We are a young company that flies cameras, survey instruments and small cargo for customers. We need a heavy-lift octocopter drone, with a bench stand for servicing it, and the first ones must be with our pilots this season.

1. Build 50 a year. Pilots' reports will change details, so avoid tooling that fixes the shape early.
2. Carry 5 kg under the middle. Payload plates have four M4 screws on a 90 mm square. Cameras need 5 V at 2.5 A through an XT30 plug.
3. Fly on two of our packs, each 44.4 V, 11 Ah, 2.5 kg and 150 x 84 x 92 mm, with an XT90 plug. Packs are changed without tools.
4. Hover with full payload on 2,400 W, for at least 15 minutes with a fifth of the charge left.
5. Take-off mass with payload: 20 kg at most.
6. If one motor stops under full payload, hold height and land.
7. Span over the turning propellers: 1.9 m at most.
8. Take our four landing legs, each held by two M4 screws 26 mm apart.
9. Carry control and telemetry links with two aerials each, and a satellite receiver with compass.
10. Motors must stay off until someone arms the drone at the aircraft.
11. Work outdoors in sun and dust. A passing shower must not reach the flight controller.
12. A propeller or motor is changed on site with hand tools and no soldering.
13. The stand fits a bench area of 800 x 700 mm, leaves 400 mm under the hub for a fitted payload, and doesn't tip at a 60 N side push at arm height.
14. The maker is a small engineering shop with machining, sheet metal, printing and woodworking, and suppliers for castings, mouldings, composites, springs, circuit boards and finishes.

---

**Eight rotors inside 1.9 metres**

I start with the mass. Packs and payload take 10 kg, and I allow 7 kg for the aircraft, so it takes off at 17 kg, or 167 N. That is 21 N a rotor in a hover. I want about twice that for climbing and gusts, and settle on 42 N a rotor at full throttle: 8 x 42 / 167 = 2.0.

Four arms with a rotor above and below each would leave room for larger propellers. But four of them would then turn under the arms, where the landing legs and the stand must go, and one broken arm would take two rotors with it. I choose eight arms in one plane.

With the motors 668 mm from the centre, neighbours are 2 x 668 x sin 22.5° = 511 mm apart. A 19 inch propeller leaves 29 mm between tips and spans 1,819 mm. An 18 inch one would take 244 W at the shaft in a loaded hover, or 2,380 W from the packs for all eight, which leaves no margin for the legs. A 20 inch one with the same gap needs 1,911 mm, which is over the limit.

The motor is a 50 x 12 mm frameless stator and magnet ring, wound for 170 rpm/V, and drives the propeller directly. At 21 A it gives about 21 x 60 / (2π x 170) = 1.2 N m before losses. I count on 1.1 N m at 5,680 rpm. The packs could drive the propeller harder, so the speed controllers are set to hold each motor to those 21 A. Torque follows thrust, so a loaded hover takes 0.55 N m at about 4,010 rpm, or 244 x 18 / 19 = 231 W at the shaft. Eight of those at 82% efficiency draw 2.25 kW.

With one motor dead, the other seven must balance lift, tilt and twist. The four that work hardest then carry about 30 N each. That takes 0.79 N m, 12% over the continuous rating of 0.70 and well under the peak. How long the windings stand that heat must be worked out before release.

**The thrust path through the motor**

The propeller is screwed to the bell, so torque never enters the shaft. Thrust lifts the bell against a collar on the shaft. From there it goes through a circlip and a shim into the lower of two 696 bearings, whose outer ring bears on a shoulder in the base. No press fit or glue line holds the propeller down. A wave washer preloads the bearings with 15 N, so the lower one sees about 57 N. Base and bell are turned from 6061 aluminium. Air enters through eleven holes in the base and leaves through slots under the bell's lid.

**Holding a carbon tube without crushing it**

The arm is a bought carbon tube, 25 mm outside and 21 mm inside. At full thrust the moment at the outer root block is 42 x (668 - 174) = 21 N m. With the dowel hole there taken out, the stress is about 30 MPa. At 70 GPa the motor rises about 2.5 mm, and the arm's own frequency is near 35 Hz. The rotors pass that on the way up to 56 to 67 Hz in a hover.

A split clamp at the root would squeeze the tube where it is most loaded. I bond two milled blocks to each tube instead, 40 mm apart, with three dowels that also reach into the hub plates. The blocks push on the plates with about 520 and 560 N.

At the motor the loads are lower, so two pinch rings carry a 2 mm motor plate. A dowel in an open slot at the tube's tip stops the unit from turning, and lets it slide off. Smaller pinch rings hold the brackets and the outer ends of the trays.

**The hub as frame, heat sink and wiring box**

Two plates, 30 mm apart, hold the blocks between them. Carbon sheet would be lighter. Aluminium takes threads and press nuts directly and draws heat from the eight speed controllers, so I use it: 3 mm of 7075 above, where the dome's keepers screw in, and 2 mm of 6061 below. All plates are laser-cut, so a changed hole is a changed file. The lower one carries press nuts for the payload and the legs.

The packs could hang under the hub, but the payload needs that place. They sit on lattice trays on opposite sides, each under three straps, and plug into XT90 sockets in the hub wall. Both feed a round distribution board. At peak the motors draw 8 x 21 = 168 A, or 84 A a pack, against 85 A terminals and 90 A sockets. That serves for bursts only, and only if the packs share evenly. Their sharing is to be measured, and the buyer must be asked what current their protection lets through. If either falls short, the controllers' limit must come down. Each 40 A controller limits its motor's current. That doesn't stop a fire from a shorted lead, so each motor branch has a 30 A fuse soldered to the board, which passes the 21 A. Whether it breaks the packs' short-circuit current is to be tested.

Three phase leads run inside each tube to a plug in the hub. The plug measures 13.1 mm across its corners and passes the 16 mm grommet, so a motor comes off with its leads.

The flight controller and its tray weigh about 100 g and stand on four silicone balls of 0.7 N/mm. They resonate at 27 Hz, well under the rotors' hover speed. A formed ASA dome covers them on a foam gasket. Its form tool is the only shaped tool in the design. The holders, panels and terminal caps are printed in PA12.

**Compass and aerials**

The satellite receiver sits on a bracket 364 mm from the centre, away from the pack leads and outside every rotor disc. The control link gets a whip that hangs clear of the carbon tubes from a bracket on the other side, and one rod aerial. Telemetry gets two rods. The rods lie along the arms, 4 mm from carbon, which will shade them on that side.

**A stand that the drone lies in**

Clamps would hold the drone better, but take longer to undo. I use four plywood posts with round notches that take the tubes, and hook-and-loop straps that close over them. The posts drop into sockets and are held by index plungers. The base is 700 x 600 mm.

**Building and servicing**

Each arm is finished on the bench with its motor, then screwed to the lower plate and plugged in. The upper plate closes the hub. Trays and brackets follow, and only then are their rings pinched, so nothing is pulled out of line. Dome and propellers come last.

To change a motor, I take off the dome, unplug it through a window in the deck, loosen two pinch screws and slide it off. A whole arm is harder: its dowels sit in both plates, so the trays, the dome's keepers and the upper plate must come off, with 55 screws.

**Against the brief**

- Volume and changes: met. Apart from the dome, a new shape needs no new mould or die. The shop can make the machined, sheet, printed and plywood pieces; dome, board and finishes come from suppliers. Delivery this season isn't shown until they give lead times.
- Payload of 5 kg: met on thrust, at 2.0 times the loaded weight. The 90 mm mount is there, and the camera outlet is fed from a 3 A regulator output.
- Packs: met; 150 x 84 mm fits the 176 x 98 mm trays, and straps and plugs need no tools.
- Hover on 2,400 W: not shown, and to be tested. The estimate meets it only if the four legs weigh no more than about 600 g together: the motors draw 8 x 231 / 0.82 = 2,254 W, and a camera and the electronics (12.5 + 5.5) / 0.9 = 20 W. That leaves 126 W for the legs, at 20 W per 100 g. Heavier legs would miss it, and so would an efficiency under about 78% even without legs; the aircraft must then be made lighter. The buyer has yet to give the legs' mass. At 2,400 W, 80% of 977 Wh lasts 19.5 minutes against 15.
- Take-off mass: met by estimate, at 17 kg plus the legs, for which the limit leaves 3 kg.
- One motor out: thrust is enough, with 30 N at the busiest rotors against 42 N. Control is to be tested, and so is the motors' heating down to the landing.
- Span: met, 1,819 mm.
- Legs: met, with two M4 nuts 26 mm apart under every second arm. They must come off before the drone goes on the stand.
- Links and compass: all fitted; range with the rods beside carbon is to be tested.
- Arming: met by a button in the hub wall. The hand has to reach in past the propellers, so the pilot must hold the throttle off. The flight controller keeps the motors off after the press until 10 seconds have passed and the throttle is at zero.
- Sun, dust and shower: to be tested. The motors draw in unfiltered air, so their bearings, listed as plain 696, must be ordered with shields. The dome and gasket shed water, but five hub bays stay open for air, and the distribution board there has no cover. Spray may also rise through the deck's hatch to the flight controller; if it does, the bays need baffles. Rain could short the packs at the distribution board, so it is lacquered after soldering, and a cap covers each pack terminal and its lug.
- Motor and propeller change: met, with hand tools and no soldering.
- Stand: the footprint is met, with 700 x 600 mm on 800 x 700, and so is the height, with 459 mm from board to hub plate against 400. It tips at 12 x 9.81 x 300 / 488 = 72 N, so it stands the side push. That push also bends the posts' forked feet at about 33 MPa and pulls at the screws of their sockets; both are to be tested.

The stand has one weak spot. Arms 1, 2, 5 and 6 have no post, and the posts stand only 80 mm either side of the middle in that direction. Pressing down on one of those motors with about 10 N lifts the bare drone out of open notches. So each post has two straps, screwed to its edges, that close on each other over the tube and are undone each time. Until they are closed, whoever works there must support the arm. The sockets' screws are to be tested for the pull.

The open tests above, the hover with legs included, hold up the release of the model that follows.

design.py (build123d, millimetres) builds the pieces and their assembly, and ends with product, the parts list, where each made piece names the folder of its shop programs. Its other words: bodies: what moves as one, the first standing still; joins: how the copies of a body hold; joints: a tree, each at 0 in the pose drawn; loose: taken away before the rest moves; cables: drawn only; order: each copy with the way it comes from, and how far; show: about six seconds of the product at work; carries: the load of its use; yearly: how many are made in a year; spec: the ratings, loads, sizes and flows of such a product; drives: what moves each axis; tools: tool points with their payload; balances: it walks, flies, swims or balances. Part 1 of 3:

FILE: design.py
"""Heavy-lift octocopter for camera, survey and cargo work, lying in its plywood service stand with the flight packs off."""

import functools
import math

from build123d import *


# ---- Layout. An arm's frame has x outward along the tube and z = 0 on its axis; a bay's frame has x midway between two arms.
ARMS = 8
STEP = 360 / ARMS
ARM_Z = 488  # arms' axes above the floor
MOTOR_R = 668
BLADE_ANGLES = (139, 94, 18, 24, 108, 107, 15, 17)
TRAY_BAYS = (0, 4)  # bay k lies between arms k and k + 1
SWITCH_BAY, PUCK_BAY, WHIP_BAY = 5, 6, 2
OPEN_BAYS = (1, 2, 3, 6, 7)
KEEPER_ARMS = POST_ARMS = (2, 3, 6, 7)
LEG_ARMS = (1, 3, 5, 7)
AERIAL_ARMS = ((0, 1), (4, 1), (5, -1))  # arm, counted from 0, and the side on which its rod aerial lies

# ---- Fasteners
M3, M3_CLEAR, M3_DRILL, M3_PITCH = 3, 3.4, 2.5, 0.5
M4, M4_CLEAR, M4_PITCH = 4, 4.3, 0.7
BUTTON_HEAD_D, BUTTON_HEAD_RISE = 1.9, 0.55  # ISO 7380, in thread diameters
SUNK_HEAD_D = 6.72  # ISO 10642
CAP_HEAD_D, CAP_HEAD_H = 5.5, 3  # ISO 4762
NUT_FLATS, NUT_H = 5.5, 4  # ISO 10511
DOWEL_D, DOWEL_L, DOWEL_SEAT, DOWEL_HOLE, DOWEL_Z = 3, 6, 2.98, 3.1, 11  # ISO 2338: pressed into a block or ring, free in the plates; each reaches from DOWEL_Z outward
PRESS_NUT_D, PRESS_NUT_H, PRESS_NUT_HOLE, PRESS_NUT_SHANK, PRESS_STANDOFF_D = 7.9, 2, 5.4, 0.9, 4.2  # self-clinching M4 nuts and M3 standoffs
SPACER_D = 6
LEAD_IN = 0.3

# ---- Arm tube and root blocks
TUBE_D = 25
TUBE_BORE, TUBE_DOWEL_HOLE = 21, 3.05
TUBE_FROM, TUBE_L = 122, 583
GROMMET_BORE, GROMMET_L, GROMMET_LIP, GROMMET_PRESS = 16, 6, 2, 0.6
BLOCK_W, BLOCK_T = 40, 12
HUB_HALF = 15  # half the gap between the hub plates
BLOCK_BORE = TUBE_D + 0.15  # room for epoxy
BLOCK_AT = (134, 174)
BLOCK_SCREW_Y, BLOCK_THREAD, BLOCK_DRILLED = 16, 9.5, 11.5  # the screws are tightened to 1 N m
ROOT_DOWELS = ((BLOCK_AT[0], 1), (BLOCK_AT[0], -1), (BLOCK_AT[1], -1))  # radius, and above or below: they clock the tube and carry the arm's moment into the plates

# ---- Hub plates
UPPER_T, LOWER_T = 3, 2  # the upper plate is tapped M3
DECK, KEEL = HUB_HALF + UPPER_T, -HUB_HALF - LOWER_T  # top of the upper plate, underside of the lower
HUB_R, SCALLOP_R, SCALLOP_AT = 128, 48, 166
FINGER_TO, FINGER_CORNER = 181, 3
FINGER_SLOT_X, FINGER_SLOT_Y, FINGER_SLOT_L, FINGER_SLOT_W = 156, 5.5, 22, 6
STANDOFF_R = 104
WAY_XY, WAY_D = 55, 30  # cable ways under the dome
HATCH_D = 104  # the board is unplugged and lifted out through it
REACH_R, REACH_L, REACH_W = 98, 26, 20  # a window over each motor's plug
GROMMET_EDGE, HATCH_EDGE = (3, 1.5, 2), (1, 2.5, 1)  # wall, lip and lip's thickness of the grommets in the plates and of the hatch's edging
VENT_R, VENT_D = 86, 20  # cooling air for the speed controllers
CARGO_SQUARE = 90  # four M4 press nuts for a camera or cargo mount
LEG_X, LEG_Y = 154, 13  # two M4 press nuts for each landing leg; the legs come off for the stand

# ---- Dome, gasket, keepers. The dome's sizes count from the underside of its rim.
DOME_WALL = 1.5
DOME_BACK, RIM_BACK, GASKET_BACK = 3.5, 2, 1  # set back from the hub plate's edge
DOME_DRAFT, DOME_CROWN_R, DOME_H = 5, 235, 55
DOME_EDGE_R, DOME_CORNER_R = 5, 8
INSET_R, INSET_FLOOR_R, INSET_LAND_R, INSET_DEPTH = 41, 38, 44, 2
TAB_TO, TAB_W, TAB_CORNER, TAB_PLAY = 133, 22, 1.5, 0.4  # under the keepers
GASKET_T, GASKET_SQUEEZED, GASKET_W = 5, 3.4, 6  # it keeps run-off from the deck; the room under the dome breathes through the hub
KEEPER_FROM, KEEPER_L, KEEPER_W, KEEPER_H = 127, 26, 46, 9
KEEPER_BAR, KEEPER_WINDOW = 9, 19
KEEPER_RAMP_L, KEEPER_RAMP_H = 4.5, 2  # rides up on the tab and draws the dome onto its gasket
KEEPER_SCREW_X, KEEPER_SCREW_Y, KEEPER_SLIDE, KEEPER_FLOOR, KEEPER_POCKET = 147, 15.5, 7, 4, 7

# ---- Pinch rings
RING_D, RING_T = 29, 7
PAD_TOP, PAD_T, PAD_HALF, PAD_HOLE_Y, PAD_HEEL = DECK, 6, 18, 14, 7
LUG_W, LUG_TO, PINCH_Z, SLIT = 10, 22, -18.2, 1.2  # the screw is tightened to 0.3 N m
RING_FILLET, RING_CORNER = 2.5, 1
PAD_HOLE_DEPTH = 7.5
MOTOR_RING_X = 20
BRACKET_RINGS_AT, TRAY_RING_AT = (340, 394), 234

# ---- Motor. z = 0 is its foot
SHEET_T = 2
MOTOR_PLATE_L, MOTOR_PLATE_W, MOTOR_PLATE_CORNER, MOTOR_PLATE_HOLE = 50, 38, 5, 16
MOTOR_Z = PAD_TOP + SHEET_T
MOTOR_D, MOTOR_H = 60, 33
FOOT_D, FOOT_H, FLANGE_TOP, FOOT_CIRCLE = 40, 4, 6.5, 30
BASE_VENT_D, BASE_VENT_R, BASE_VENTS = 6, 24.5, range(30, 360, 30)
LEAD_SLOT_W, LEAD_SLOT_FROM, LEAD_Z = 10, 20.5, 4.6
TAIL_W, TAIL_H, SLEEVE_T, SLEEVE_FROM = 8.6, 3.4, 0.4, 26  # the three leads side by side, and the sleeve over their loop
LOOP_X, LOOP_R = TUBE_FROM + TUBE_L - 2, (MOTOR_Z + LEAD_Z) / 2  # where they turn down into the tube
BEARING_BORE, BEARING_D, BEARING_W, BEARING_INNER, BEARING_OUTER = 6, 15, 5, 8.9, 9.3
BALL_D, BALL_CIRCLE, BALL_PLAY = 2.4, 10.5, 0.04
LOWER_BEARING_Z, BASE_BORE = 3, 12.5
SEAT_PLAY, JOURNAL_PLAY = 0.02, 0.005  # on diameter: the outer rings are bonded in with retaining compound, and the shaft (g5) slides through the inner rings
STATOR_Z, STATOR_H, STATOR_D, STATOR_BORE, STATOR_SHOULDER_D = 10, 12, 50, 20, 23
BASE_H = 23
BOND = 0.06  # on diameter, for retaining compound
SLOTS, TOOTH_W, YOKE_D, SHOE_T, SLOT_MOUTH = 24, 2.2, 27, 1.2, 1.6
COIL_FROM, COIL_TO, COIL_W, COIL_RISE = 15.5, 23.2, 3.9, 2.5
POLES, AIR_GAP, MAGNET_T, MAGNET_W, FLUX_RING_D, MAGNET_OVER = 28, 0.5, 2, 4.6, 57.6, 0.5
BELL_FROM, BELL_SIDE_TOP, BELL_BEVEL, BELL_ROOF, BELL_CLEAR_D = 7.5, 28, 1.5, 27.5, 55.6
BELL_SEAT_D, BELL_HUB_D = 22, 18
BELL_BOSS_D, BELL_BOSS_H = 8.4, 0.4  # bears on the wave washer, and keeps the hub clear of the bearing's outer ring
SEAM_Z, SEAM_W, SEAM_DEPTH = 25, 1.5, 0.6  # the groove under the bell's lid
OUTLETS, OUTLET_SWEEP, OUTLET_CUTTER, OUTLET_PATH_R = 6, 30, 12, 32.5  # slots in that groove fling out the air that comes in through the base
SHAFT_FROM, SHAFT_PRESS, PILOT_D, PILOT_L = 0.5, 0.02, 3.95, 5.5
COLLAR_D, COLLAR_H, COLLAR_RECESS_D, COLLAR_Z, RELIEF_D = 7.2, 1.5, 7.4, 31, 5.7  # the bell's thrust bears on the shaft's collar
WAVE_T, WAVE_H, WAVES = 0.15, 0.2, 3  # the wave washer is 0.35 high when free, preloads the bearings with 15 N, and springs back from flat
WASHER_T, WASHER_D, WASHER_BORE = 0.5, 8.8, 6.1  # a shim, chosen in steps of 0.05 to set the wave washer's height
CLIP_T, CLIP_GROOVE_D, CLIP_GROOVE_W, CLIP_B, CLIP_LUG, CLIP_GAP = 0.7, 5.7, 0.8, 1.3, 2.7, 1.5  # DIN 471, 6 x 0.7
CLIP_TOP = LOWER_BEARING_Z - WASHER_T
CLIP_SEAT = CLIP_TOP - CLIP_T  # the groove's lower flank, which preload and thrust draw up against the circlip
CLIP_GROOVE_TOP = CLIP_SEAT + CLIP_GROOVE_W

# ---- Propeller, 19 x 6.4 inch; its hub has the usual 4 bore and two M3 holes 12 apart
PROP_HUB_T, PROP_FLAT_D, PROP_SCREW_X, PROP_BORE = 4, 40, 6, 4
BLADE = (  # radius, chord ahead of the axis, chord behind it, blade angle, thickness
    (9, 11.5, 11.5, 0, 4.6), (19, 11, 11, 1, 3.4), (29, 11.5, 12, 5, 3.8), (39, 13, 15.5, 10, 3.8), (54, 14.8, 22.2, 14, 3.8), (73, 15.8, 28.5, 16, 3.6),
    (95, 15.8, 30.6, 15, 3.3), (127, 15.8, 28.5, 12, 2.8), (169, 14.8, 22.2, 9, 2.2), (206, 13.2, 15.3, 7, 1.7), (226, 11.1, 11.6, 6.5, 1.3), (235.4, 7.9, 9.5, 6, 1.1), (241.1, 1.1, 7.9, 6, 0.7),
)
AIRFOIL = ((0.04, 0.45), (0.15, 0.85), (0.35, 1), (0.6, 0.8), (0.85, 0.4))  # share of the chord, share of the thickness
ROOT_SECTION = ((0.04, 0.7), (0.15, 0.96), (0.5, 1), (0.85, 0.96), (0.96, 0.7))  # the first row is full, and blends the blades into the hub
DISC_D, DISC_T = 21, 2

# ---- Lattice plates, in a bay's frame
WINDOW_R = 1.6
TRAY_FROM, TRAY_TO, TRAY_HALF, TRAY_CORNER, TRAY_BAR, TRAY_RAIL, TRAY_END = 130, 228, 88, 6, 5, 9, 10
TRAY_ROWS, TRAY_COLUMNS, TRAY_SPACER, TRAY_T = 2, 3, 3, 2.5  # thick enough to sink the screws' heads under the pack
TRAY_Z = DECK + TRAY_SPACER
TRAY_TOP = TRAY_Z + TRAY_T
STRAP_W, STRAP_T, STRAP_SLOT_W, STRAP_TURN = 25, 1.5, 3.5, 2
CROSS_STRAP_L, LONG_STRAP_L, STRAP_FOLD = 420, 570, 2.2  # to close round a pack of 150 x 84 x 92; what is left over is laid back on the strap
STRAP_STEP = 20  # length of a stretch of its skin
SLOT_IN = 5  # slots from the tray's edge
LONG_SLOT = (26, 2.5, 0.8)  # length, width and corner: a long strap runs straight through, and its slots keep it in place
CROSS_STRAP_Y, LONG_STRAP_X = 36, 189
CROSS_STRAP_Z, LONG_STRAP_Z = TRAY_Z - 0.8, TRAY_Z - 2.8
BUCKLE_L, BUCKLE_WIRE = 13, 2.4
BRACKET_BAR, BRACKET_EYE_D = 6, 11
PUCK_X, PUCK_D, PUCK_H, PUCK_PAD_D, PUCK_SCREW_X, PUCK_THREAD = 364, 60, 15, 74, 18, 7.5
PUCK_RINGS, PUCK_SEAM_Z, PUCK_SPOUT_D, PUCK_SPOUT_L, PUCK_RIBS = (7.5, 15, 22), 3, 8, 8, 3
PUCK_NODES = {"knot": (344, 72), "back": (317, 64), "front": (380, 70), "pad back": (338, 24), "pad side": (366, 31), "pad front": (391, 20)}
WHIP_X, WHEEL_D, WHEEL_BAR, WHEEL_HUB_D, SMA_HOLE = 354, 128, 4.5, 18, 6.5
WHIP_NODES = {"knot": (348, 66), "back": (316, 50), "front": (385, 54)}
SMA_D, SMA_FLATS, SMA_L, SMA_GRIP, WHIP_BASE_D, WHIP_BASE_L, WHIP_D, WHIP_L = 6.35, 8, 10, 5, 8, 26, 2.5, 50

# ---- Aerial holders
HOLDER_AT, HOLDER_L, HOLDER_D, HOLDER_GROOVE = 484, 22, 31, 1.2
HOLDER_LUG_W, HOLDER_LUG_TO, HOLDER_SCREW_Z, HOLDER_SCREW_X, HOLDER_SLIT = 10, 24, -19.5, 5.5, 1.5
SOCKET_Y, SOCKET_Z, SOCKET_D, SOCKET_L = 21, -7, 16, 32
SOCKET_BORE, RIBS, RIB_D, RIB_PRESS = 11.4, 6, 1.6, 0.6  # ribs that bite into the soft jacket of the rod
TAPE_AT, TAPE_L, TAPE_T, TAPE_ANGLE, COAX_D = 310, 110, 0.3, -15, 2
TIE_W, TIE_T, TIE_HEAD, PUCK_LEAD_D, WHIP_LEAD_D = 2.5, 1, 4, 4.5, 2.6
HUB_TIE_X, HUB_TIE_Y, HUB_TIE_TAIL = 126, 25, 42  # holds the puck's lead beside the root of its arm
ROD_D, ROD_L, ROD_PLUG_D, ROD_PLUG_L = 11, 150, 4.5, 9

# ---- Panels between the hub plates
PANEL_X, PANEL_T, PANEL_HALF, PANEL_BOLT_X, PANEL_BOLT_Y, PANEL_POST_D = 114, 3, 24, 106, 19.5, 9
BUTTON_Z, BUTTON_HOLE, BUTTON_BARREL, BUTTON_HEAD, BUTTON_HEAD_H, BUTTON_CAP, BUTTON_DEPTH, BUTTON_TAB, BUTTON_NUT = -1, 16.2, 16, 18, 2, 10, 26, 7, 18
XT90_W, XT90_H, XT90_L, XT90_FLANGE_W, XT90_FLANGE_H, XT90_FLANGE_T, XT90_SCREW_Y, XT90_PIN_Y, XT90_Z = 21, 11, 20, 35, 15, 2, 14, 5.5, 3
TAPPING_D, TAPPING_L, TAPPING_PILOT = 2.9, 9.5, 2.3

# ---- Electrics, in the frame of bay 0
BOARD_D, BOARD_T, BOARD_HOLE_XY, BOARD_HOLE_D, BOARD_STANDOFF = 100, 2, 20, 3.2, 10
BOARD_Z = KEEL + BOARD_STANDOFF
BOARD_TOP = BOARD_Z + BOARD_T
AUX_X, AUX_Y, AUX_PITCH, SENSE_X = 11, 5, 2.5, -9  # JST XH sockets for the regulators, JST GH for the pack voltage
TERMINAL_X, TERMINAL_Y, TERMINAL_W, TERMINAL_H, TERMINAL_PITCH, TERMINAL_HOLE, TERMINAL_THREAD = 24, 7, 10, 6.5, 4.435, 1.85, 6  # M4 board terminals with nine pins
LUG_PALM_D, LUG_PALM_T, LUG_BARREL_D, LUG_BARREL_FROM, LUG_BARREL_L, PACK_LEAD_D = 9, 1.5, 5.6, 6, 10, 5  # tube lugs for 6 mm2
TERMINAL_CAP_T, FUSE_R, FUSE_L, FUSE_W = 1, 41, 10.1, 3.1  # the motor branches' fuses lie between the supply sockets
SUPPLY_R, PIN_STUB = 36, 1  # the supply sockets' pins, one socket in each bay; how far pins stand out under the board
XT30_W, XT30_H, XT30_NOSE, XT30_BACK, XT30_BODY, XT30_NOSE_L, XT30_PLUG_L = 10.2, 5.2, (8.6, 3.8), 1.5, 8, 6, 13
XT30_PIN_Y, XT30_HOLE, XT30_PEG_X, XT30_PEG_Y, XT30_PEG_HOLE = 2.5, 1.9, 5, 5.5, 1
MR30_W, MR30_H, MR30_NOSE, MR30_NOSE_L, MR30_PLUG_L = 12, 5.2, (10.4, 3.8), 5.5, 10
ESC_AT, ESC_L, ESC_W, ESC_H, ESC_SCREW_X = 82.5, 45, 26, 12, 15
ESC_HUMP, ESC_MOUTH_X, ESC_PLUG_Z = (12, 15, 7.5), 5, 15.5  # the motor's socket stands on top, in line with the tube
DAMPER_X, DAMPER_Y, DAMPER_D, DAMPER_H, DAMPER_WALL = 22, 57, 12, 10, 1  # four hollow balls of 0.7 N/mm under 100 g resonate at 27 Hz; the rotors hover at 56 to 67 Hz
DAMPER_NECK, DAMPER_BORE, DAMPER_FLANGE, DAMPER_FLANGE_T = 6, 3.5, 9, 1.5
FC_TRAY_L, FC_TRAY_W, FC_TRAY_T, FC_TRAY_CORNER, FC_TRAY_HOLE = 56, 126, 3, 6, 24
FC_Z = DECK + DAMPER_H + FC_TRAY_T
FC_SIZE, RECEIVER_SIZE, REGULATOR_SIZE, RADIO_SIZE = (44, 84, 15), (46, 25, 13), (26, 46, 13), (28, 52, 12)
RECEIVER_Y, REGULATOR_X, RESERVE_Y, RADIO_X = 80, 74, -80, -74
BUZZER_AT, BUZZER_D, BUZZER_H = (-36, -70), 12, 9.5

# 5 V for a camera, under the lower plate; its leads come down through a vent
OUTLET_ARM, OUTLET_BAY, OUTLET_R, OUTLET_SIZE, OUTLET_MOUTH_L, OUTLET_SCREWS_Y, OUTLET_THREAD = 5, 7, 120, (16, 26, 9), 9, (-1, -9), 5.5

# ---- Stand, of film-faced plywood. A post's frame has z = 0 on the board.
PLY = 12
STAND_L, STAND_W, STAND_CORNER = 700, 600, 20
POST_R, POST_W, POST_TOP_W, POST_TAPER, POST_PLAY = 208, 60, 42, 26, 0.4
POST_H = ARM_Z - PLY
POST_HOLES_Z, FORK_W, FORK_H = (134, 160, 315), 32, 112
PIN_D, PIN_HOLE, PIN_L = 12, 12.5, 23
PLUNGER_FLANGE_D, PLUNGER_FLANGE_T, PLUNGER_SCREW_Y, PLUNGER_NECK_D, PLUNGER_NECK_L = 32, 3, 12, 16, 7
KNOB_D, KNOB_L, KNOB_CORE_D, KNOB_CORE_OUT = 17, 20, 10, 4
CHEEK_H, CHEEK_CORNER, CHEEK_HUMP_R = 138, 8, 18
CHEEK_X = (PLY + POST_PLAY) / 2  # inner face
SIDE_Y = (POST_W + POST_PLAY) / 2  # inner face
EYE_Z, EYE_D, SLOT_Z, SLOT_L, SLOT_W = 93, 30, 40, 48, 30
FINGER_Z, FINGER_H, FINGER_PLAY, SIDE_H, ROUTER_R = 50, 66, 0.2, 108, 3.2
SIDE_SCREWS_Z, FOOT_SCREW_Y = (28, 71), 24
WOOD_D, WOOD_HEAD, WOOD_CLEAR, WOOD_PILOT = 3, 6, 3.2, 2.1
PLUNGER_SCREW_L, SIDE_SCREW_L, FLOOR_SCREW_L = 12, 25, 35
SIDE_PILOT_L, FLOOR_PILOT_L = SIDE_SCREW_L - PLY + 1, FLOOR_SCREW_L - PLY + 1
TUBE_STRAP_W, TUBE_STRAP_L, TUBE_STRAP_END, TUBE_STRAP_Z = 20, 140, 6, 436  # two on each post, which close on each other over the tube
TUBE_STRAP_PILOT_L = SIDE_SCREW_L - STRAP_T + 1

UP = (Align.CENTER, Align.CENTER, Align.MIN)
DOWN = (Align.CENTER, Align.CENTER, Align.MAX)
SIDES = (1, -1)


# ======== Places and patterns
def arm(k):
    return Rot(0, 0, STEP * k) * Pos(0, 0, ARM_Z)


def bay(k):
    return arm(k + 0.5)


def motor(k):
    return arm(k) * Pos(MOTOR_R, 0, MOTOR_Z)


def rotor(k):
    return motor(k) * Rot(0, 0, BLADE_ANGLES[k] - STEP * k)


def post(k):
    return Rot(0, 0, STEP * k) * Pos(POST_R, 0, PLY)


def turned(angle, x, y):
    c, s = math.cos(math.radians(angle)), math.sin(math.radians(angle))
    return (x * c - y * s, x * s + y * c)


def corners(x, y):
    return [(x, y), (-x, y), (-x, -y), (x, -y)]


def on_arms(points, arms=range(ARMS)):
    return [turned(STEP * k, x, y) for k in arms for x, y in points]


def in_bays(points, bays):
    return on_arms(points, [k + 0.5 for k in bays])


def ring_eye(r):
    """Where a pinch ring at radius r has its tapped hole, in the frame of the bay that its ear points into."""
    return turned(STEP / 2, r, -PAD_HOLE_Y)


ROOT_SCREWS = [(x, s * BLOCK_SCREW_Y) for x in BLOCK_AT for s in SIDES]
PANEL_BOLTS = in_bays([(PANEL_BOLT_X, s * PANEL_BOLT_Y) for s in SIDES], (*TRAY_BAYS, SWITCH_BAY))
STANDOFFS = in_bays([(STANDOFF_R, 0)], OPEN_BAYS)
THROUGH_HOLES = on_arms(ROOT_SCREWS) + PANEL_BOLTS + STANDOFFS
KEEPER_SCREWS = on_arms([(KEEPER_SCREW_X, s * KEEPER_SCREW_Y) for s in SIDES], KEEPER_ARMS)
WAYS = in_bays(corners(WAY_XY, WAY_XY), [0])
DAMPERS = in_bays(corners(DAMPER_X, DAMPER_Y), [0])
ESC_SCREWS = on_arms([(ESC_AT + s * ESC_SCREW_X, 0) for s in SIDES])
BOARD_SCREWS = in_bays(corners(BOARD_HOLE_XY, BOARD_HOLE_XY), [0])
PRESS_NUTS = in_bays(corners(CARGO_SQUARE / 2, CARGO_SQUARE / 2), [0]) + on_arms([(LEG_X, s * LEG_Y) for s in SIDES], LEG_ARMS)
UPPER_DOWELS, LOWER_DOWELS = [on_arms([(x, 0) for x, side in ROOT_DOWELS if side == s]) for s in SIDES]
OUTLET_SCREWS = on_arms([(OUTLET_R, -y) for y in OUTLET_SCREWS_Y], [OUTLET_ARM])
FOOT_SCREWS = [turned(45 + 90 * i, FOOT_CIRCLE / 2, 0) for i in range(4)]
PAD_SCREWS = corners(MOTOR_RING_X, PAD_HOLE_Y)
BRACKET_EYES = [(x, s * y) for x, y in map(ring_eye, BRACKET_RINGS_AT) for s in SIDES]
TRAY_RING_EYES = [(x, s * y) for x, y in [ring_eye(TRAY_RING_AT)] for s in SIDES]
TRAY_ROOT_EYES = [(x, s * y) for x, y in [turned(STEP / 2, BLOCK_AT[1], BLOCK_SCREW_Y)] for s in SIDES]
SOCKET_FEET = corners(CHEEK_X + PLY / 2, FOOT_SCREW_Y)
STAND_SCREWS = [turned(STEP * (k - 0.5), POST_R + x, y) for k in POST_ARMS for x, y in SOCKET_FEET]


# ======== Sketches that several pieces share
def scalloped(back):
    """The hub's outline, set back from the plates' edge: a lobe at each arm and a scallop in each bay."""
    with BuildSketch() as outline:
        Circle(HUB_R - back)
        with PolarLocations(SCALLOP_AT, ARMS, STEP / 2):
            Circle(SCALLOP_R + back, mode=Mode.SUBTRACT)
    return outline.sketch


def hub_star():
    """Both hub plates: the scalloped disc with a finger for each arm, and the screw holes that they share."""
    with BuildSketch() as star:
        add(scalloped(0))
        with PolarLocations(FINGER_TO - BLOCK_W, ARMS):
            RectangleRounded(2 * BLOCK_W, BLOCK_W, FINGER_CORNER)
        with Locations(*THROUGH_HOLES):
            Circle(M3_CLEAR / 2, mode=Mode.SUBTRACT)
    return star.sketch


def windows(triangles, bar):
    """The openings of a lattice whose bars run along the triangles' sides."""
    with BuildSketch() as openings:
        for triangle in triangles:
            a, b, c = map(Vector, triangle)
            if (b - a).cross(c - a).Z < 0:
                b, c = c, b
            la, lb, lc = (b - c).length, (c - a).length, (a - b).length
            centre = (a * la + b * lb + c * lc) / (la + lb + lc)
            shrink = 1 - bar / 2 * (la + lb + lc) / (b - a).cross(c - a).length
            Polygon(*[centre + (p - centre) * shrink for p in (a, b, c)], align=None)
        fillet(openings.vertices(), WINDOW_R)
    return openings.sketch


def truss(rim, triangles, bar):
    """One wing of a bracket and its mirror image: the frame round the nodes of rim, and its openings."""
    with BuildSketch() as wing:
        Polygon(*rim, align=None)
        offset(amount=bar / 2)
        mirror(about=Plane.XZ)
        with Locations(*BRACKET_EYES):
            Circle(BRACKET_EYE_D / 2)
    return wing.sketch, windows([[(x, s * y) for x, y in t] for t in triangles for s in SIDES], bar)


def half_section(points):
    """The section of a turned piece, from (radius, z) corners."""
    with BuildSketch(Plane.XZ) as section:
        with BuildLine():
            Polyline(*points, close=True)
        make_face()
    return section.sketch


def ring_profile(heel):
    """A pinch ring seen along the tube, before it is slit: band, lug, and a pad from -heel to its ear."""
    with BuildSketch() as profile:
        Circle(RING_D / 2)
        with Locations((PAD_HALF, PAD_TOP)):
            Rectangle(PAD_HALF + heel, PAD_T, align=(Align.MAX, Align.MAX))
        Rectangle(LUG_W, LUG_TO, align=(Align.CENTER, Align.MAX))
        on_band = lambda v: abs(math.hypot(v.X, v.Y) - RING_D / 2) < 0.01
        fillet([v for v in profile.vertices() if not on_band(v)], RING_CORNER)
        fillet([v for v in profile.vertices() if on_band(v) and abs(v.Y) > 1], RING_FILLET)
        Circle(TUBE_D / 2, mode=Mode.SUBTRACT)
    return profile.sketch


# ======== Hub
def make_upper_hub_plate():
    with BuildPart() as plate:
        with BuildSketch():
            add(hub_star())
            Circle(HATCH_D / 2, mode=Mode.SUBTRACT)
            with PolarLocations(FINGER_SLOT_X, ARMS), Locations(*[(0, s * FINGER_SLOT_Y) for s in SIDES]):
                SlotOverall(FINGER_SLOT_L, FINGER_SLOT_W, mode=Mode.SUBTRACT)
            with PolarLocations(REACH_R, ARMS):
                SlotOverall(REACH_L, REACH_W, mode=Mode.SUBTRACT)
            for places, d in ((WAYS, WAY_D), (DAMPERS, DAMPER_NECK), (UPPER_DOWELS, DOWEL_HOLE), (KEEPER_SCREWS, M3)):  # the last are tapped
                with Locations(*places):
                    Circle(d / 2, mode=Mode.SUBTRACT)
        extrude(amount=UPPER_T)
    return plate.part


def make_lower_hub_plate():
    with BuildPart() as plate:
        with BuildSketch():
            add(hub_star())
            with PolarLocations(VENT_R, ARMS, STEP / 2):
                Circle(VENT_D / 2, mode=Mode.SUBTRACT)
            for places, d in ((ESC_SCREWS + OUTLET_SCREWS, M3_CLEAR), (LOWER_DOWELS, DOWEL_HOLE), (BOARD_SCREWS, PRESS_STANDOFF_D), (PRESS_NUTS, PRESS_NUT_HOLE)):
                with Locations(*places):
                    Circle(d / 2, mode=Mode.SUBTRACT)
        extrude(amount=LOWER_T)
    return plate.part


def make_root_block():
    """Bonded and dowelled to the tube, which runs along z. The plates lie on the faces at y = +-HUB_HALF."""
    faces = [Plane((0, s * HUB_HALF, 0), x_dir=(1, 0, 0), z_dir=(0, s, 0)) for s in SIDES]
    with BuildPart() as block:
        Box(BLOCK_W, 2 * HUB_HALF, BLOCK_T)
        Hole(BLOCK_BORE / 2)
        chamfer(block.edges().filter_by(GeomType.CIRCLE), LEAD_IN)
        with Locations(*faces):
            Hole(DOWEL_SEAT / 2, HUB_HALF)
            with Locations(*[(s * BLOCK_SCREW_Y, 0) for s in SIDES]):  # tapped M3
                Hole(M3 / 2, BLOCK_THREAD)
                Hole(M3_DRILL / 2, BLOCK_DRILLED)
    return block.part


@functools.cache
def dome_body(wall):
    """The dome's outside, or with a wall the room within it."""
    slope = math.tan(math.radians(DOME_DRAFT))
    centre = DOME_H - math.sqrt(DOME_CROWN_R**2 - INSET_LAND_R**2)
    crown = lambda r: (r, centre + math.sqrt((DOME_CROWN_R - wall) ** 2 - r**2))
    foot, top = HUB_R - DOME_BACK - wall, crown(INSET_LAND_R)[1]
    shoulder = foot
    for _ in range(8):
        shoulder = foot - slope * crown(shoulder)[1]
    with BuildPart() as body:
        with BuildSketch(Plane.XZ):
            with BuildLine():
                Polyline(crown(INSET_LAND_R), (INSET_R + wall / 3, top), (INSET_FLOOR_R + wall / 3, top - INSET_DEPTH), (0, top - INSET_DEPTH), (0, 0), (foot, 0), crown(shoulder))
                ThreePointArc(crown(shoulder), crown(foot * 0.7), crown(INSET_LAND_R))
            make_face()
        revolve(axis=Axis.Z)
        bite = SCALLOP_R + DOME_BACK + wall
        with PolarLocations(SCALLOP_AT, ARMS, STEP / 2):
            Cone(bite, bite + slope * DOME_H, DOME_H, align=UP, mode=Mode.SUBTRACT)
        upright = [e for e in body.edges() if e.bounding_box().min.Z < 0.01 < e.bounding_box().max.Z - 1 and abs(e.center().Y) > 1]
        fillet(upright, DOME_CORNER_R - wall)
        fillet([e for e in body.edges() if e.bounding_box().min.Z > 1 and e.bounding_box().max.Z < DOME_H * 0.8], DOME_EDGE_R - wall)
    return body.part


def dome_rim():
    with BuildSketch() as rim:
        add(scalloped(RIM_BACK))
        with Locations(*[Rot(0, 0, STEP * k) * Pos(TAB_TO - TAB_W / 2, 0) for k in KEEPER_ARMS]):
            RectangleRounded(TAB_W, TAB_W, TAB_CORNER)
        roots = on_arms([(math.sqrt((HUB_R - RIM_BACK) ** 2 - TAB_W**2 / 4), s * TAB_W / 2) for s in SIDES], KEEPER_ARMS)
        fillet([v for v in rim.vertices() if any(math.dist((v.X, v.Y), root) < 0.1 for root in roots)], ROUTER_R)
    return rim.sketch


def make_dome():
    with BuildPart() as dome:
        add(dome_body(0))
        extrude(dome_rim(), DOME_WALL)
        add(dome_body(DOME_WALL), mode=Mode.SUBTRACT)
    return dome.part


def make_dome_gasket():
    with BuildPart() as gasket:
        with BuildSketch():
            add(scalloped(GASKET_BACK))
            add(scalloped(GASKET_BACK + GASKET_W), mode=Mode.SUBTRACT)
        extrude(amount=GASKET_T)
    return gasket.part


def make_dome_keeper():
    """Slides inward on two slots until its bar lies over a tab of the dome. In an arm's frame, standing on z = 0."""
    end, rebate, seat = KEEPER_FROM + KEEPER_L, TAB_TO + TAB_PLAY, GASKET_SQUEEZED + DOME_WALL + 0.05  # the formed rim comes out a little thick
    with BuildPart() as keeper:
        with BuildSketch():
            with Locations((KEEPER_FROM + KEEPER_L / 2, 0)):
                RectangleRounded(KEEPER_L, KEEPER_W, 2.5)
            with Locations((end + KEEPER_BAR, 0)):
                RectangleRounded(2 * KEEPER_L, KEEPER_WINDOW, 2, mode=Mode.SUBTRACT)
        extrude(amount=KEEPER_H)
        chamfer(keeper.faces().sort_by(Axis.Z)[-1].edges(), 0.6)
        with BuildSketch(Plane.XZ):  # rebate for the tab, with its ramp
            Polygon((KEEPER_FROM, 0), (rebate, 0), (rebate, seat), (KEEPER_FROM + KEEPER_RAMP_L, seat), (KEEPER_FROM, seat + KEEPER_RAMP_H), align=None)
        extrude(amount=TAB_W / 2 + TAB_PLAY, both=True, mode=Mode.SUBTRACT)
        with Locations((BLOCK_AT[0] + BUTTON_HEAD_D * M3 / 2 + 0.4, 0, 0)):  # relief for the root screws' heads
            Box(TAB_W, 2 * BLOCK_SCREW_Y + BUTTON_HEAD_D * M3 + 1.2, BUTTON_HEAD_RISE * M3 + 0.4, align=(Align.MAX, Align.CENTER, Align.MIN), mode=Mode.SUBTRACT)
        slots = [(KEEPER_SCREW_X - KEEPER_SLIDE / 2, s * KEEPER_SCREW_Y) for s in SIDES]
        with BuildSketch(Plane.XY.offset(KEEPER_FLOOR)):
            with Locations(*slots):
                RectangleRounded(KEEPER_SLIDE + KEEPER_POCKET, KEEPER_POCKET, 1.5)
        extrude(amount=KEEPER_H, mode=Mode.SUBTRACT)
        with BuildSketch():
            with Locations(*slots):
                SlotCenterToCenter(KEEPER_SLIDE, M3_CLEAR + 0.2)
        extrude(amount=KEEPER_H, mode=Mode.SUBTRACT)
    return keeper.part


def panel_outline():
    """A wall across a bay with a bolted post at each end, seen from above."""
    with BuildSketch() as outline:
        with Locations((PANEL_X - PANEL_T / 2, 0)):
            Rectangle(PANEL_T, 2 * PANEL_HALF)
        depth = PANEL_X - PANEL_BOLT_X + PANEL_POST_D / 2
        with Locations(*[(PANEL_X - depth / 2, s * PANEL_BOLT_Y) for s in SIDES]):
            RectangleRounded(depth, PANEL_POST_D, 2)
        with Locations(*[(PANEL_BOLT_X, s * PANEL_BOLT_Y) for s in SIDES]):
            Circle(M3_CLEAR / 2 + 0.1, mode=Mode.SUBTRACT)
    return outline.sketch


def make_switch_panel():
    with BuildPart() as panel:
        extrude(panel_outline(), HUB_HALF, both=True)
        with BuildSketch(Plane.YZ.offset(PANEL_X)):
            with Locations((0, BUTTON_Z)):
                Circle(BUTTON_HOLE / 2 + 0.1)
        extrude(amount=-PANEL_T, mode=Mode.SUBTRACT)
    return panel.part


def make_socket_panel():
    with BuildPart() as panel:  # under each tray
        extrude(panel_outline(), HUB_HALF, both=True)
        face = Plane.YZ.offset(PANEL_X)
        screws = [(s * XT90_SCREW_Y, XT90_Z) for s in SIDES]
        with BuildSketch(face):
            with Locations(*screws):
                Circle(TAPPING_D + 0.3)
        extrude(amount=-TAPPING_L - 2)
        with BuildSketch(face):
            with Locations((0, XT90_Z)):
                Rectangle(XT90_W + 0.6, XT90_H + 0.6)
            with Locations(*screws):
                Circle(TAPPING_PILOT / 2)
        extrude(amount=-XT90_L, mode=Mode.SUBTRACT)
    return panel.part


def make_distribution_board():
    with BuildPart() as board:
        with BuildSketch():
            Circle(BOARD_D / 2)
            with Locations(*corners(BOARD_HOLE_XY, BOARD_HOLE_XY)):
                Circle(BOARD_HOLE_D / 2, mode=Mode.SUBTRACT)
            with Locations(*on_arms([(TERMINAL_X, s * TERMINAL_Y) for s in SIDES], TRAY_BAYS)), GridLocations(TERMINAL_PITCH, TERMINAL_PITCH, 3, 3):
                Circle(TERMINAL_HOLE / 2, mode=Mode.SUBTRACT)
            for x, y, d in ((0, XT30_PIN_Y, XT30_HOLE), (XT30_PEG_X, XT30_PEG_Y, XT30_PEG_HOLE)):
                with PolarLocations(SUPPLY_R, ARMS), Locations(*[(x, s * y) for s in SIDES]):
                    Circle(d / 2, mode=Mode.SUBTRACT)
        extrude(amount=BOARD_T)
    return board.part


def make_terminal_cap():
    """In the frame of its terminal, which it grips. It covers the screw and the lug, and is open below and toward the lead."""
    inside, end, wide = TERMINAL_H + LUG_BARREL_D + 0.5, LUG_BARREL_FROM + LUG_BARREL_L, TERMINAL_W + 2 * TERMINAL_CAP_T
    with BuildPart() as cap:
        Box(wide, wide, inside + TERMINAL_CAP_T, align=UP)
        with Locations((-wide / 2, 0, TERMINAL_H)):
            Box(wide / 2 + end, wide, inside + TERMINAL_CAP_T - TERMINAL_H, align=(Align.MIN, Align.CENTER, Align.MIN))
        with Locations((-TERMINAL_W / 2, 0, 0)):
            Box(TERMINAL_W / 2 + end, TERMINAL_W, inside, align=(Align.MIN, Align.CENTER, Align.MIN), mode=Mode.SUBTRACT)
    return cap.part


def make_controller_tray():
    with BuildPart() as tray:
        with BuildSketch():
            RectangleRounded(FC_TRAY_L, FC_TRAY_W, FC_TRAY_CORNER)
            with GridLocations(1, FC_TRAY_W / 2, 1, 3):  # a hole, and a notch for cables at each end
                Circle(FC_TRAY_HOLE / 2, mode=Mode.SUBTRACT)
            with Locations(*corners(DAMPER_X, DAMPER_Y)):
                Circle(DAMPER_NECK / 2, mode=Mode.SUBTRACT)
        extrude(amount=FC_TRAY_T)
    return tray.part


# ======== Lattice plates
def make_battery_tray():
    middle = (TRAY_FROM + TRAY_TO) / 2
    deep, wide = (TRAY_TO - TRAY_FROM - 2 * TRAY_RAIL) / TRAY_ROWS, 2 * (TRAY_HALF - TRAY_END) / TRAY_COLUMNS
    cells = [(middle + (i - (TRAY_ROWS - 1) / 2) * deep, (j - (TRAY_COLUMNS - 1) / 2) * wide) for i in range(TRAY_ROWS) for j in range(TRAY_COLUMNS)]
    box = corners(deep / 2, wide / 2)
    triangles = [[(x, y), (x + a[0], y + a[1]), (x + b[0], y + b[1])] for x, y in cells for a, b in zip(box, box[1:] + box[:1])]
    with BuildPart() as tray:
        with BuildSketch():
            with Locations((middle, 0)):
                RectangleRounded(TRAY_TO - TRAY_FROM, 2 * TRAY_HALF, TRAY_CORNER)
            add(windows(triangles, TRAY_BAR), mode=Mode.SUBTRACT)
            with Locations(*[(x, s * CROSS_STRAP_Y) for x in (TRAY_FROM + SLOT_IN, TRAY_TO - SLOT_IN) for s in SIDES]):
                SlotCenterToCenter(STRAP_W, STRAP_SLOT_W, rotation=90, mode=Mode.SUBTRACT)
            with Locations(*[(LONG_STRAP_X, s * (TRAY_HALF - SLOT_IN)) for s in SIDES]):
                RectangleRounded(*LONG_SLOT, mode=Mode.SUBTRACT)
        extrude(amount=TRAY_T)
        with Locations(*[(x, y, TRAY_T) for x, y in TRAY_RING_EYES + TRAY_ROOT_EYES]):
            CounterSinkHole(M3_CLEAR / 2, SUNK_HEAD_D / 2, counter_sink_angle=90)
    return tray.part


def make_puck_bracket():
    inner, outer = map(ring_eye, BRACKET_RINGS_AT)
    knot, back, front, pad_back, pad_side, pad_front = PUCK_NODES.values()
    triangles = [(inner, outer, knot), (inner, knot, back), (outer, front, knot), (back, knot, pad_back), (knot, pad_back, pad_side), (knot, pad_side, front), (front, pad_side, pad_front)]
    wings, openings = truss([pad_back, pad_front, front, outer, inner, back], triangles, BRACKET_BAR)
    with BuildPart() as bracket:
        with BuildSketch():
            add(wings)
            with Locations((PUCK_X, 0)):
                Circle(PUCK_PAD_D / 2)
            add(openings, mode=Mode.SUBTRACT)
            with Locations(*BRACKET_EYES, *[(PUCK_X + s * PUCK_SCREW_X, 0) for s in SIDES]):
                Circle(M3_CLEAR / 2, mode=Mode.SUBTRACT)
        extrude(amount=SHEET_T)
    return bracket.part


def make_whip_bracket():
    inner, outer = map(ring_eye, BRACKET_RINGS_AT)
    knot, back, front = WHIP_NODES.values()
    wings, openings = truss([back, front, outer, inner], [(inner, outer, knot), (inner, knot, back), (outer, front, knot)], WHEEL_BAR)
    with BuildSketch() as quarters:
        with Locations((WHIP_X, 0)):
            Circle(WHEEL_D / 2 - WHEEL_BAR)
            Circle(WHEEL_HUB_D / 2, mode=Mode.SUBTRACT)
            Rectangle(WHEEL_D, WHEEL_BAR, mode=Mode.SUBTRACT)
            Rectangle(WHEEL_BAR, WHEEL_D, mode=Mode.SUBTRACT)
        fillet(quarters.vertices(), WINDOW_R)
    with BuildPart() as bracket:
        with BuildSketch():
            add(wings)
            with Locations((WHIP_X, 0)):
                Circle(WHEEL_D / 2)
                Circle(SMA_HOLE / 2, mode=Mode.SUBTRACT)  # for an SMA bulkhead jack
            add(openings, mode=Mode.SUBTRACT)
            add(quarters.sketch, mode=Mode.SUBTRACT)
            with Locations(*BRACKET_EYES):
                Circle(M3_CLEAR / 2, mode=Mode.SUBTRACT)
        extrude(amount=SHEET_T)
    return bracket.part


# ======== Arm
def pinch_ring(heel, ears):
    """The tube runs along z and the pad faces +y. The pinch screw comes from +x."""
    with BuildPart() as ring:
        extrude(ring_profile(heel), RING_T / 2, both=True)
        bore = [e for e in ring.edges().filter_by(GeomType.CIRCLE) if abs(e.radius - TUBE_D / 2) < 0.01]
        chamfer(bore, LEAD_IN)
        Box(SLIT, LUG_TO, RING_T, align=(Align.CENTER, Align.MAX, Align.CENTER), mode=Mode.SUBTRACT)
        for d, way in ((M3_CLEAR, 1), (M3, -1)):
            with BuildSketch(Plane.YZ):
                with Locations((PINCH_Z, 0)):
                    Circle(d / 2)
            extrude(amount=way * LUG_W, mode=Mode.SUBTRACT)
        with BuildSketch(Plane.XZ.offset(-PAD_TOP)):
            with Locations(*[(s * PAD_HOLE_Y, 0) for s in ears]):
                Circle(M3 / 2)
        extrude(amount=PAD_HOLE_DEPTH, mode=Mode.SUBTRACT)
    return ring.part


def make_motor_ring():
    with BuildPart() as ring:
        add(pinch_ring(PAD_HALF, SIDES))
        with BuildSketch(Plane.XZ):  # for the dowel that keys the outer ring to the tube
            Circle(DOWEL_SEAT / 2)
        extrude(amount=-PAD_TOP, mode=Mode.SUBTRACT)
    return ring.part


def make_bracket_ring():
    return pinch_ring(PAD_HEEL, [1])


def make_motor_plate():
    with BuildPart() as plate:
        with BuildSketch():
            RectangleRounded(MOTOR_PLATE_L, MOTOR_PLATE_W, MOTOR_PLATE_CORNER)
            Circle(MOTOR_PLATE_HOLE / 2, mode=Mode.SUBTRACT)
            with Locations(*FOOT_SCREWS, *PAD_SCREWS):
                Circle(M3_CLEAR / 2, mode=Mode.SUBTRACT)
        extrude(amount=SHEET_T)
    return plate.part


def make_aerial_holder():
    """Two bands round the tube, which runs along x, and beside them a socket for a rod aerial."""
    with BuildPart() as holder:
        with BuildSketch(Plane.YZ):
            Circle(HOLDER_D / 2)
        extrude(amount=HOLDER_L / 2, both=True)
        with BuildSketch(Plane.YZ):
            Circle(HOLDER_D / 2 + 1)
            Circle(HOLDER_D / 2 - 1, mode=Mode.SUBTRACT)
        extrude(amount=HOLDER_GROOVE / 2, both=True, mode=Mode.SUBTRACT)
        with BuildSketch(Plane.YZ):
            Rectangle(HOLDER_LUG_W, HOLDER_LUG_TO, align=(Align.CENTER, Align.MAX))
        extrude(amount=HOLDER_L / 2, both=True)
        with BuildSketch(Plane.YZ):
            with Locations((SOCKET_Y, SOCKET_Z)):
                Circle(SOCKET_D / 2)
        extrude(amount=SOCKET_L / 2, both=True)
        with BuildSketch(Plane.YZ):
            Circle(TUBE_D / 2)
            Rectangle(HOLDER_SLIT, HOLDER_LUG_TO, align=(Align.CENTER, Align.MAX))
            with Locations((SOCKET_Y, SOCKET_Z)):
                Circle(SOCKET_BORE / 2)
                with PolarLocations((ROD_D - RIB_PRESS + RIB_D) / 2, RIBS):
                    Circle(RIB_D / 2, mode=Mode.SUBTRACT)
        extrude(amount=SOCKET_L / 2, both=True, mode=Mode.SUBTRACT)
        with BuildSketch(Plane.XZ):
            with Locations(*[(s * HOLDER_SCREW_X, HOLDER_SCREW_Z) for s in SIDES]):
                Circle(M3_CLEAR / 2 + 0.1)
        extrude(amount=HOLDER_LUG_W / 2, both=True, mode=Mode.SUBTRACT)
    return holder.part


# ======== Motor. The sections run from the outer edge's foot, round the outside, and back down the bore.
SEAT_R, HOUSING_R = (STATOR_BORE - BOND) / 2, (BEARING_D + SEAT_PLAY) / 2
UPPER_BEARING_Z = BASE_H - BEARING_W
BASE_OUTSIDE = [(FOOT_D / 2 - LEAD_IN, 0), (FOOT_D / 2, LEAD_IN), (FOOT_D / 2, FOOT_H), (MOTOR_D / 2, FOOT_H), (MOTOR_D / 2, FLANGE_TOP), (STATOR_SHOULDER_D / 2, FLANGE_TOP),
                (STATOR_SHOULDER_D / 2, STATOR_Z), (SEAT_R, STATOR_Z), (SEAT_R, BASE_H - LEAD_IN), (SEAT_R - LEAD_IN, BASE_H)]
BASE_UPPER_SEAT = [(HOUSING_R + LEAD_IN, BASE_H), (HOUSING_R, BASE_H - LEAD_IN), (HOUSING_R, UPPER_BEARING_Z), (BASE_BORE / 2, UPPER_BEARING_Z)]
BASE_LOWER_SEAT = [(BASE_BORE / 2, LOWER_BEARING_Z + BEARING_W), (HOUSING_R, LOWER_BEARING_Z + BEARING_W), (HOUSING_R, LEAD_IN), (HOUSING_R + LEAD_IN, 0)]
SKIRT_R, MAGNET_TOP = (FLUX_RING_D + BOND) / 2, STATOR_Z + STATOR_H + MAGNET_OVER
BELL_OUTSIDE = [(MOTOR_D / 2, BELL_FROM), (MOTOR_D / 2, BELL_SIDE_TOP), (MOTOR_D / 2 - BELL_BEVEL, BELL_SIDE_TOP + BELL_BEVEL), (BELL_SEAT_D / 2, MOTOR_H)]
BELL_SEAM = [(MOTOR_D / 2, SEAM_Z), (MOTOR_D / 2 - SEAM_DEPTH, SEAM_Z), (MOTOR_D / 2 - SEAM_DEPTH, SEAM_Z + SEAM_W), (MOTOR_D / 2, SEAM_Z + SEAM_W)]
BELL_BOSS_Z = BASE_H + WAVE_H
BELL_HUB_Z = BELL_BOSS_Z + BELL_BOSS_H
BELL_BORE = [(COLLAR_RECESS_D / 2, MOTOR_H), (COLLAR_RECESS_D / 2, COLLAR_Z), (BEARING_BORE / 2 + LEAD_IN, COLLAR_Z), (BEARING_BORE / 2, COLLAR_Z - 0.6 * LEAD_IN), (BEARING_BORE / 2, BELL_BOSS_Z)]
BELL_HUB = [(BELL_BOSS_D / 2, BELL_BOSS_Z), (BELL_BOSS_D / 2, BELL_HUB_Z), (BELL_HUB_D / 2, BELL_HUB_Z), (BELL_HUB_D / 2, BELL_ROOF)]
BELL_SKIRT = [(BELL_CLEAR_D / 2, BELL_ROOF), (BELL_CLEAR_D / 2, MAGNET_TOP), (SKIRT_R, MAGNET_TOP), (SKIRT_R, BELL_FROM + LEAD_IN), (SKIRT_R + LEAD_IN, BELL_FROM)]
JOURNAL_R, PRESS_R, SHAFT_TOP = (BEARING_BORE - JOURNAL_PLAY) / 2, (BEARING_BORE + SHAFT_PRESS) / 2, MOTOR_H + PILOT_L
PRESS_FROM, PRESS_TO, SHAFT_SHOULDER = BELL_HUB_Z + 0.5, COLLAR_Z - CLIP_GROOVE_W, COLLAR_Z + COLLAR_H


def make_motor_base():
    with BuildPart() as base:
        revolve(half_section(BASE_OUTSIDE + BASE_UPPER_SEAT + BASE_LOWER_SEAT), Axis.Z)
        with BuildSketch():
            with Locations(*FOOT_SCREWS):  # tapped M3
                Circle(M3 / 2)
            with Locations(*[turned(a, BASE_VENT_R, 0) for a in BASE_VENTS]):
                Circle(BASE_VENT_D / 2)
            with Locations((LEAD_SLOT_FROM + MOTOR_D / 4, 0)):
                RectangleRounded(MOTOR_D / 2, LEAD_SLOT_W, RING_FILLET)
        extrude(amount=FLANGE_TOP, mode=Mode.SUBTRACT)
    return base.part


def make_motor_bell():
    with BuildPart() as bell:
        revolve(half_section(BELL_OUTSIDE[:1] + BELL_SEAM + BELL_OUTSIDE[1:] + BELL_BORE + BELL_HUB + BELL_SKIRT), Axis.Z)
        with BuildSketch(Plane.XY.offset(SEAM_Z)):
            with PolarLocations(0, OUTLETS):
                SlotArc(Edge.make_circle(OUTLET_PATH_R, start_angle=0, end_angle=OUTLET_SWEEP), OUTLET_CUTTER)
        extrude(amount=SEAM_W, mode=Mode.SUBTRACT)
        with BuildSketch(Plane.XY.offset(MOTOR_H)):
            with Locations(*[(s * PROP_SCREW_X, 0) for s in SIDES]):  # tapped M3
                Circle(M3 / 2)
        extrude(amount=BASE_H - MOTOR_H, mode=Mode.SUBTRACT)
    return bell.part


def make_motor_shaft():
    r, groove, pilot = JOURNAL_R, CLIP_GROOVE_D / 2, PILOT_D / 2
    with BuildPart() as shaft:
        revolve(half_section([(0, SHAFT_FROM), (r - LEAD_IN, SHAFT_FROM), (r, SHAFT_FROM + LEAD_IN), (r, CLIP_SEAT), (groove, CLIP_SEAT), (groove, CLIP_GROOVE_TOP), (r, CLIP_GROOVE_TOP),
                              (r, PRESS_FROM - 0.5), (PRESS_R, PRESS_FROM), (PRESS_R, PRESS_TO), (RELIEF_D / 2, PRESS_TO), (RELIEF_D / 2, COLLAR_Z), (COLLAR_D / 2, COLLAR_Z), (COLLAR_D / 2, SHAFT_SHOULDER),
                              (pilot, SHAFT_SHOULDER), (pilot, SHAFT_TOP - LEAD_IN), (pilot - LEAD_IN, SHAFT_TOP), (0, SHAFT_TOP)]), Axis.Z)
    return shaft.part


def make_clamp_disc():
    with BuildPart() as disc:
        Cylinder(DISC_D / 2, DISC_T, align=UP)
        Hole(PROP_BORE / 2 + 0.15)
        with Locations(*[(s * PROP_SCREW_X, 0) for s in SIDES]):
            Hole(M3_CLEAR / 2)
    return disc.part


# ======== Stand
def make_stand_board():
    with BuildPart() as board:
        with BuildSketch():
            RectangleRounded(STAND_L, STAND_W, STAND_CORNER)
        extrude(amount=PLY)
        with Locations(*[Location((x, y, 0), (180, 0, 0)) for x, y in STAND_SCREWS]):
            CounterSinkHole(WOOD_CLEAR / 2, WOOD_HEAD / 2, counter_sink_angle=90)
    return board.part

def make_stand_post():
    """Lies flat, with y along its height."""
    notch = (TUBE_D + POST_PLAY) / 2
    with BuildPart() as upright:
        with BuildSketch() as outline:
            right = [(POST_W / 2, 0), (POST_W / 2, POST_H - POST_TAPER), (POST_TOP_W / 2, POST_H)]
            Polygon(*right, *[(-x, y) for x, y in reversed(right)], align=None)
            fillet(outline.vertices().group_by(Axis.Y)[1], 4 * CHEEK_CORNER)
            fillet(outline.vertices().group_by(Axis.Y)[-1] + outline.vertices().group_by(Axis.Y)[0], ROUTER_R)
            with Locations((0, POST_H + POST_PLAY / 2)):
                Circle(notch, mode=Mode.SUBTRACT)
            SlotOverall(2 * FORK_H, FORK_W, rotation=90, mode=Mode.SUBTRACT)
            with Locations(*[(0, z) for z in POST_HOLES_Z]):
                Circle(PIN_HOLE / 2, mode=Mode.SUBTRACT)
        extrude(amount=PLY)
        with Locations(*[Plane((s * POST_W / 2, TUBE_STRAP_Z, PLY / 2), z_dir=(s, 0, 0)) for s in SIDES]):
            Cylinder(WOOD_PILOT / 2, TUBE_STRAP_PILOT_L, align=DOWN, mode=Mode.SUBTRACT)
    return upright.part


def make_socket_cheek():
    """Lies flat, with y along its height."""
    half, notch = SIDE_Y + PLY, FINGER_H + FINGER_PLAY
    with BuildPart() as cheek:
        with BuildSketch() as outline:
            Rectangle(2 * half, CHEEK_H, align=(Align.CENTER, Align.MIN))
            with Locations((0, POST_HOLES_Z[0])):
                Circle(CHEEK_HUMP_R)
            fillet([v for v in outline.vertices() if abs(v.Y - CHEEK_H) < 0.01], CHEEK_CORNER)
            with Locations(*[(s * half, FINGER_Z) for s in SIDES]):
                Rectangle(2 * PLY, notch, mode=Mode.SUBTRACT)
            with Locations((0, FINGER_Z)), Locations(*corners(SIDE_Y + ROUTER_R * 0.7, notch / 2 - ROUTER_R * 0.7)):  # reliefs for the fingers' corners
                Circle(ROUTER_R, mode=Mode.SUBTRACT)
            with Locations((0, SLOT_Z)):
                SlotOverall(SLOT_L, SLOT_W, rotation=90, mode=Mode.SUBTRACT)
            with Locations((0, EYE_Z)):
                Circle(EYE_D / 2, mode=Mode.SUBTRACT)
            with Locations((0, POST_HOLES_Z[0])):
                Circle(PIN_HOLE / 2, mode=Mode.SUBTRACT)
            with Locations(*[(s * PLUNGER_SCREW_Y, POST_HOLES_Z[0]) for s in SIDES]):
                Circle(WOOD_PILOT / 2, mode=Mode.SUBTRACT)
        extrude(amount=PLY)
        with Locations(*[Plane((s * SIDE_Y, z, PLY / 2), z_dir=(s, 0, 0)) for s in SIDES for z in SIDE_SCREWS_Z]):
            Cylinder(WOOD_PILOT / 2, SIDE_PILOT_L, align=DOWN, mode=Mode.SUBTRACT)
        with Locations(*[Plane((s * FOOT_SCREW_Y, 0, PLY / 2), z_dir=(0, -1, 0)) for s in SIDES]):
            Cylinder(WOOD_PILOT / 2, FLOOR_PILOT_L, align=DOWN, mode=Mode.SUBTRACT)
    return cheek.part


def make_socket_side():
    """Lies flat, outside up, with y along its height: a spine between the cheeks, and a finger into each."""
    with BuildPart() as side:
        with BuildSketch():
            Rectangle(2 * CHEEK_X, SIDE_H, align=(Align.CENTER, Align.MIN))
            with Locations((0, FINGER_Z)):
                Rectangle(2 * (CHEEK_X + PLY), FINGER_H)
                with Locations(*corners(CHEEK_X + ROUTER_R * 0.7, FINGER_H / 2 + ROUTER_R * 0.7)):  # reliefs for the cheeks' corners
                    Circle(ROUTER_R, mode=Mode.SUBTRACT)
        extrude(amount=PLY)
        with Locations(*[(s * (CHEEK_X + PLY / 2), z, PLY) for s in SIDES for z in SIDE_SCREWS_Z]):
            CounterSinkHole(WOOD_CLEAR / 2, WOOD_HEAD / 2, counter_sink_angle=90)
    return side.part


# ======== Bought parts
def sleeve(outside, bore, length):
    with BuildPart() as part:
        with BuildSketch():
            Circle(outside / 2)
            Circle(bore / 2, mode=Mode.SUBTRACT)
        extrude(amount=length)
    return part.part


@functools.cache
def button_screw(length, d=M3):
    r, h = BUTTON_HEAD_D * d / 2, BUTTON_HEAD_RISE * d
    with BuildPart() as screw:
        revolve(half_section([(0, -length), (d / 2 - 0.35, -length), (d / 2, 0.35 - length), (d / 2, 0), (r, 0), (r, 0.3), (r * 0.8, h * 0.65), (r * 0.45, h), (0, h)]), Axis.Z)
        with BuildSketch(Plane.XY.offset(h)):
            RegularPolygon(d / 3, 6, major_radius=False)
        extrude(amount=-h * 2 / 3, mode=Mode.SUBTRACT)
    return screw.part


@functools.cache
def sunk_screw(length):
    r = SUNK_HEAD_D / 2
    with BuildPart() as screw:
        revolve(half_section([(0, -length), (M3 / 2 - 0.35, -length), (M3 / 2, 0.35 - length), (M3 / 2, M3 / 2 - r), (r, 0), (0, 0)]), Axis.Z)
        with BuildSketch():
            RegularPolygon(1, 6, major_radius=False)
        extrude(amount=-1.1, mode=Mode.SUBTRACT)
    return screw.part


@functools.cache
def cap_screw(length):
    r = CAP_HEAD_D / 2
    with BuildPart() as screw:
        revolve(half_section([(0, -length), (M3 / 2 - 0.35, -length), (M3 / 2, 0.35 - length), (M3 / 2, 0), (r, 0), (r, CAP_HEAD_H - 0.3), (r - 0.3, CAP_HEAD_H), (0, CAP_HEAD_H)]), Axis.Z)
        with BuildSketch(Plane.XY.offset(CAP_HEAD_H)):
            RegularPolygon(1.25, 6, major_radius=False)
        extrude(amount=-1.65, mode=Mode.SUBTRACT)
    return screw.part


def make_locknut():
    with BuildPart() as nut:
        with BuildSketch():
            RegularPolygon(NUT_FLATS / 2, 6, major_radius=False)
        extrude(amount=0.6 * NUT_H)
        Cylinder(NUT_FLATS / 2 - 0.2, NUT_H, align=UP)
        Hole(M3 / 2)
    return nut.part


def make_dowel():
    with BuildPart() as dowel:
        Cylinder(DOWEL_D / 2, DOWEL_L, align=UP)
        chamfer(dowel.edges().filter_by(GeomType.CIRCLE), LEAD_IN)
    return dowel.part


def make_press_nut():
    with BuildPart() as nut:
        Cylinder(PRESS_NUT_D / 2, PRESS_NUT_H, align=UP)
        Cylinder(PRESS_NUT_HOLE / 2, PRESS_NUT_SHANK, align=DOWN)
        Hole(M4 / 2)
    return nut.part


def wood_screw(length):
    r, head = WOOD_D / 2, WOOD_HEAD / 2
    with BuildPart() as screw:
        revolve(half_section([(0, -length), (0.1, -length), (r, 1.2 * WOOD_D - length), (r, r - head), (head, 0), (0, 0)]), Axis.Z)
        Box(3, 0.7, 1, align=DOWN, mode=Mode.SUBTRACT)
        Box(0.7, 3, 1, align=DOWN, mode=Mode.SUBTRACT)
    return screw.part


def make_tapping_screw():
    r = TAPPING_D / 2
    with BuildPart() as screw:
        revolve(half_section([(0, -TAPPING_L), (0.3, -TAPPING_L), (r, 2.3 - TAPPING_L), (r, 0), (2.75, 0), (2.75, 1.4), (1.8, 2.4), (0, 2.4)]), Axis.Z)
    return screw.part
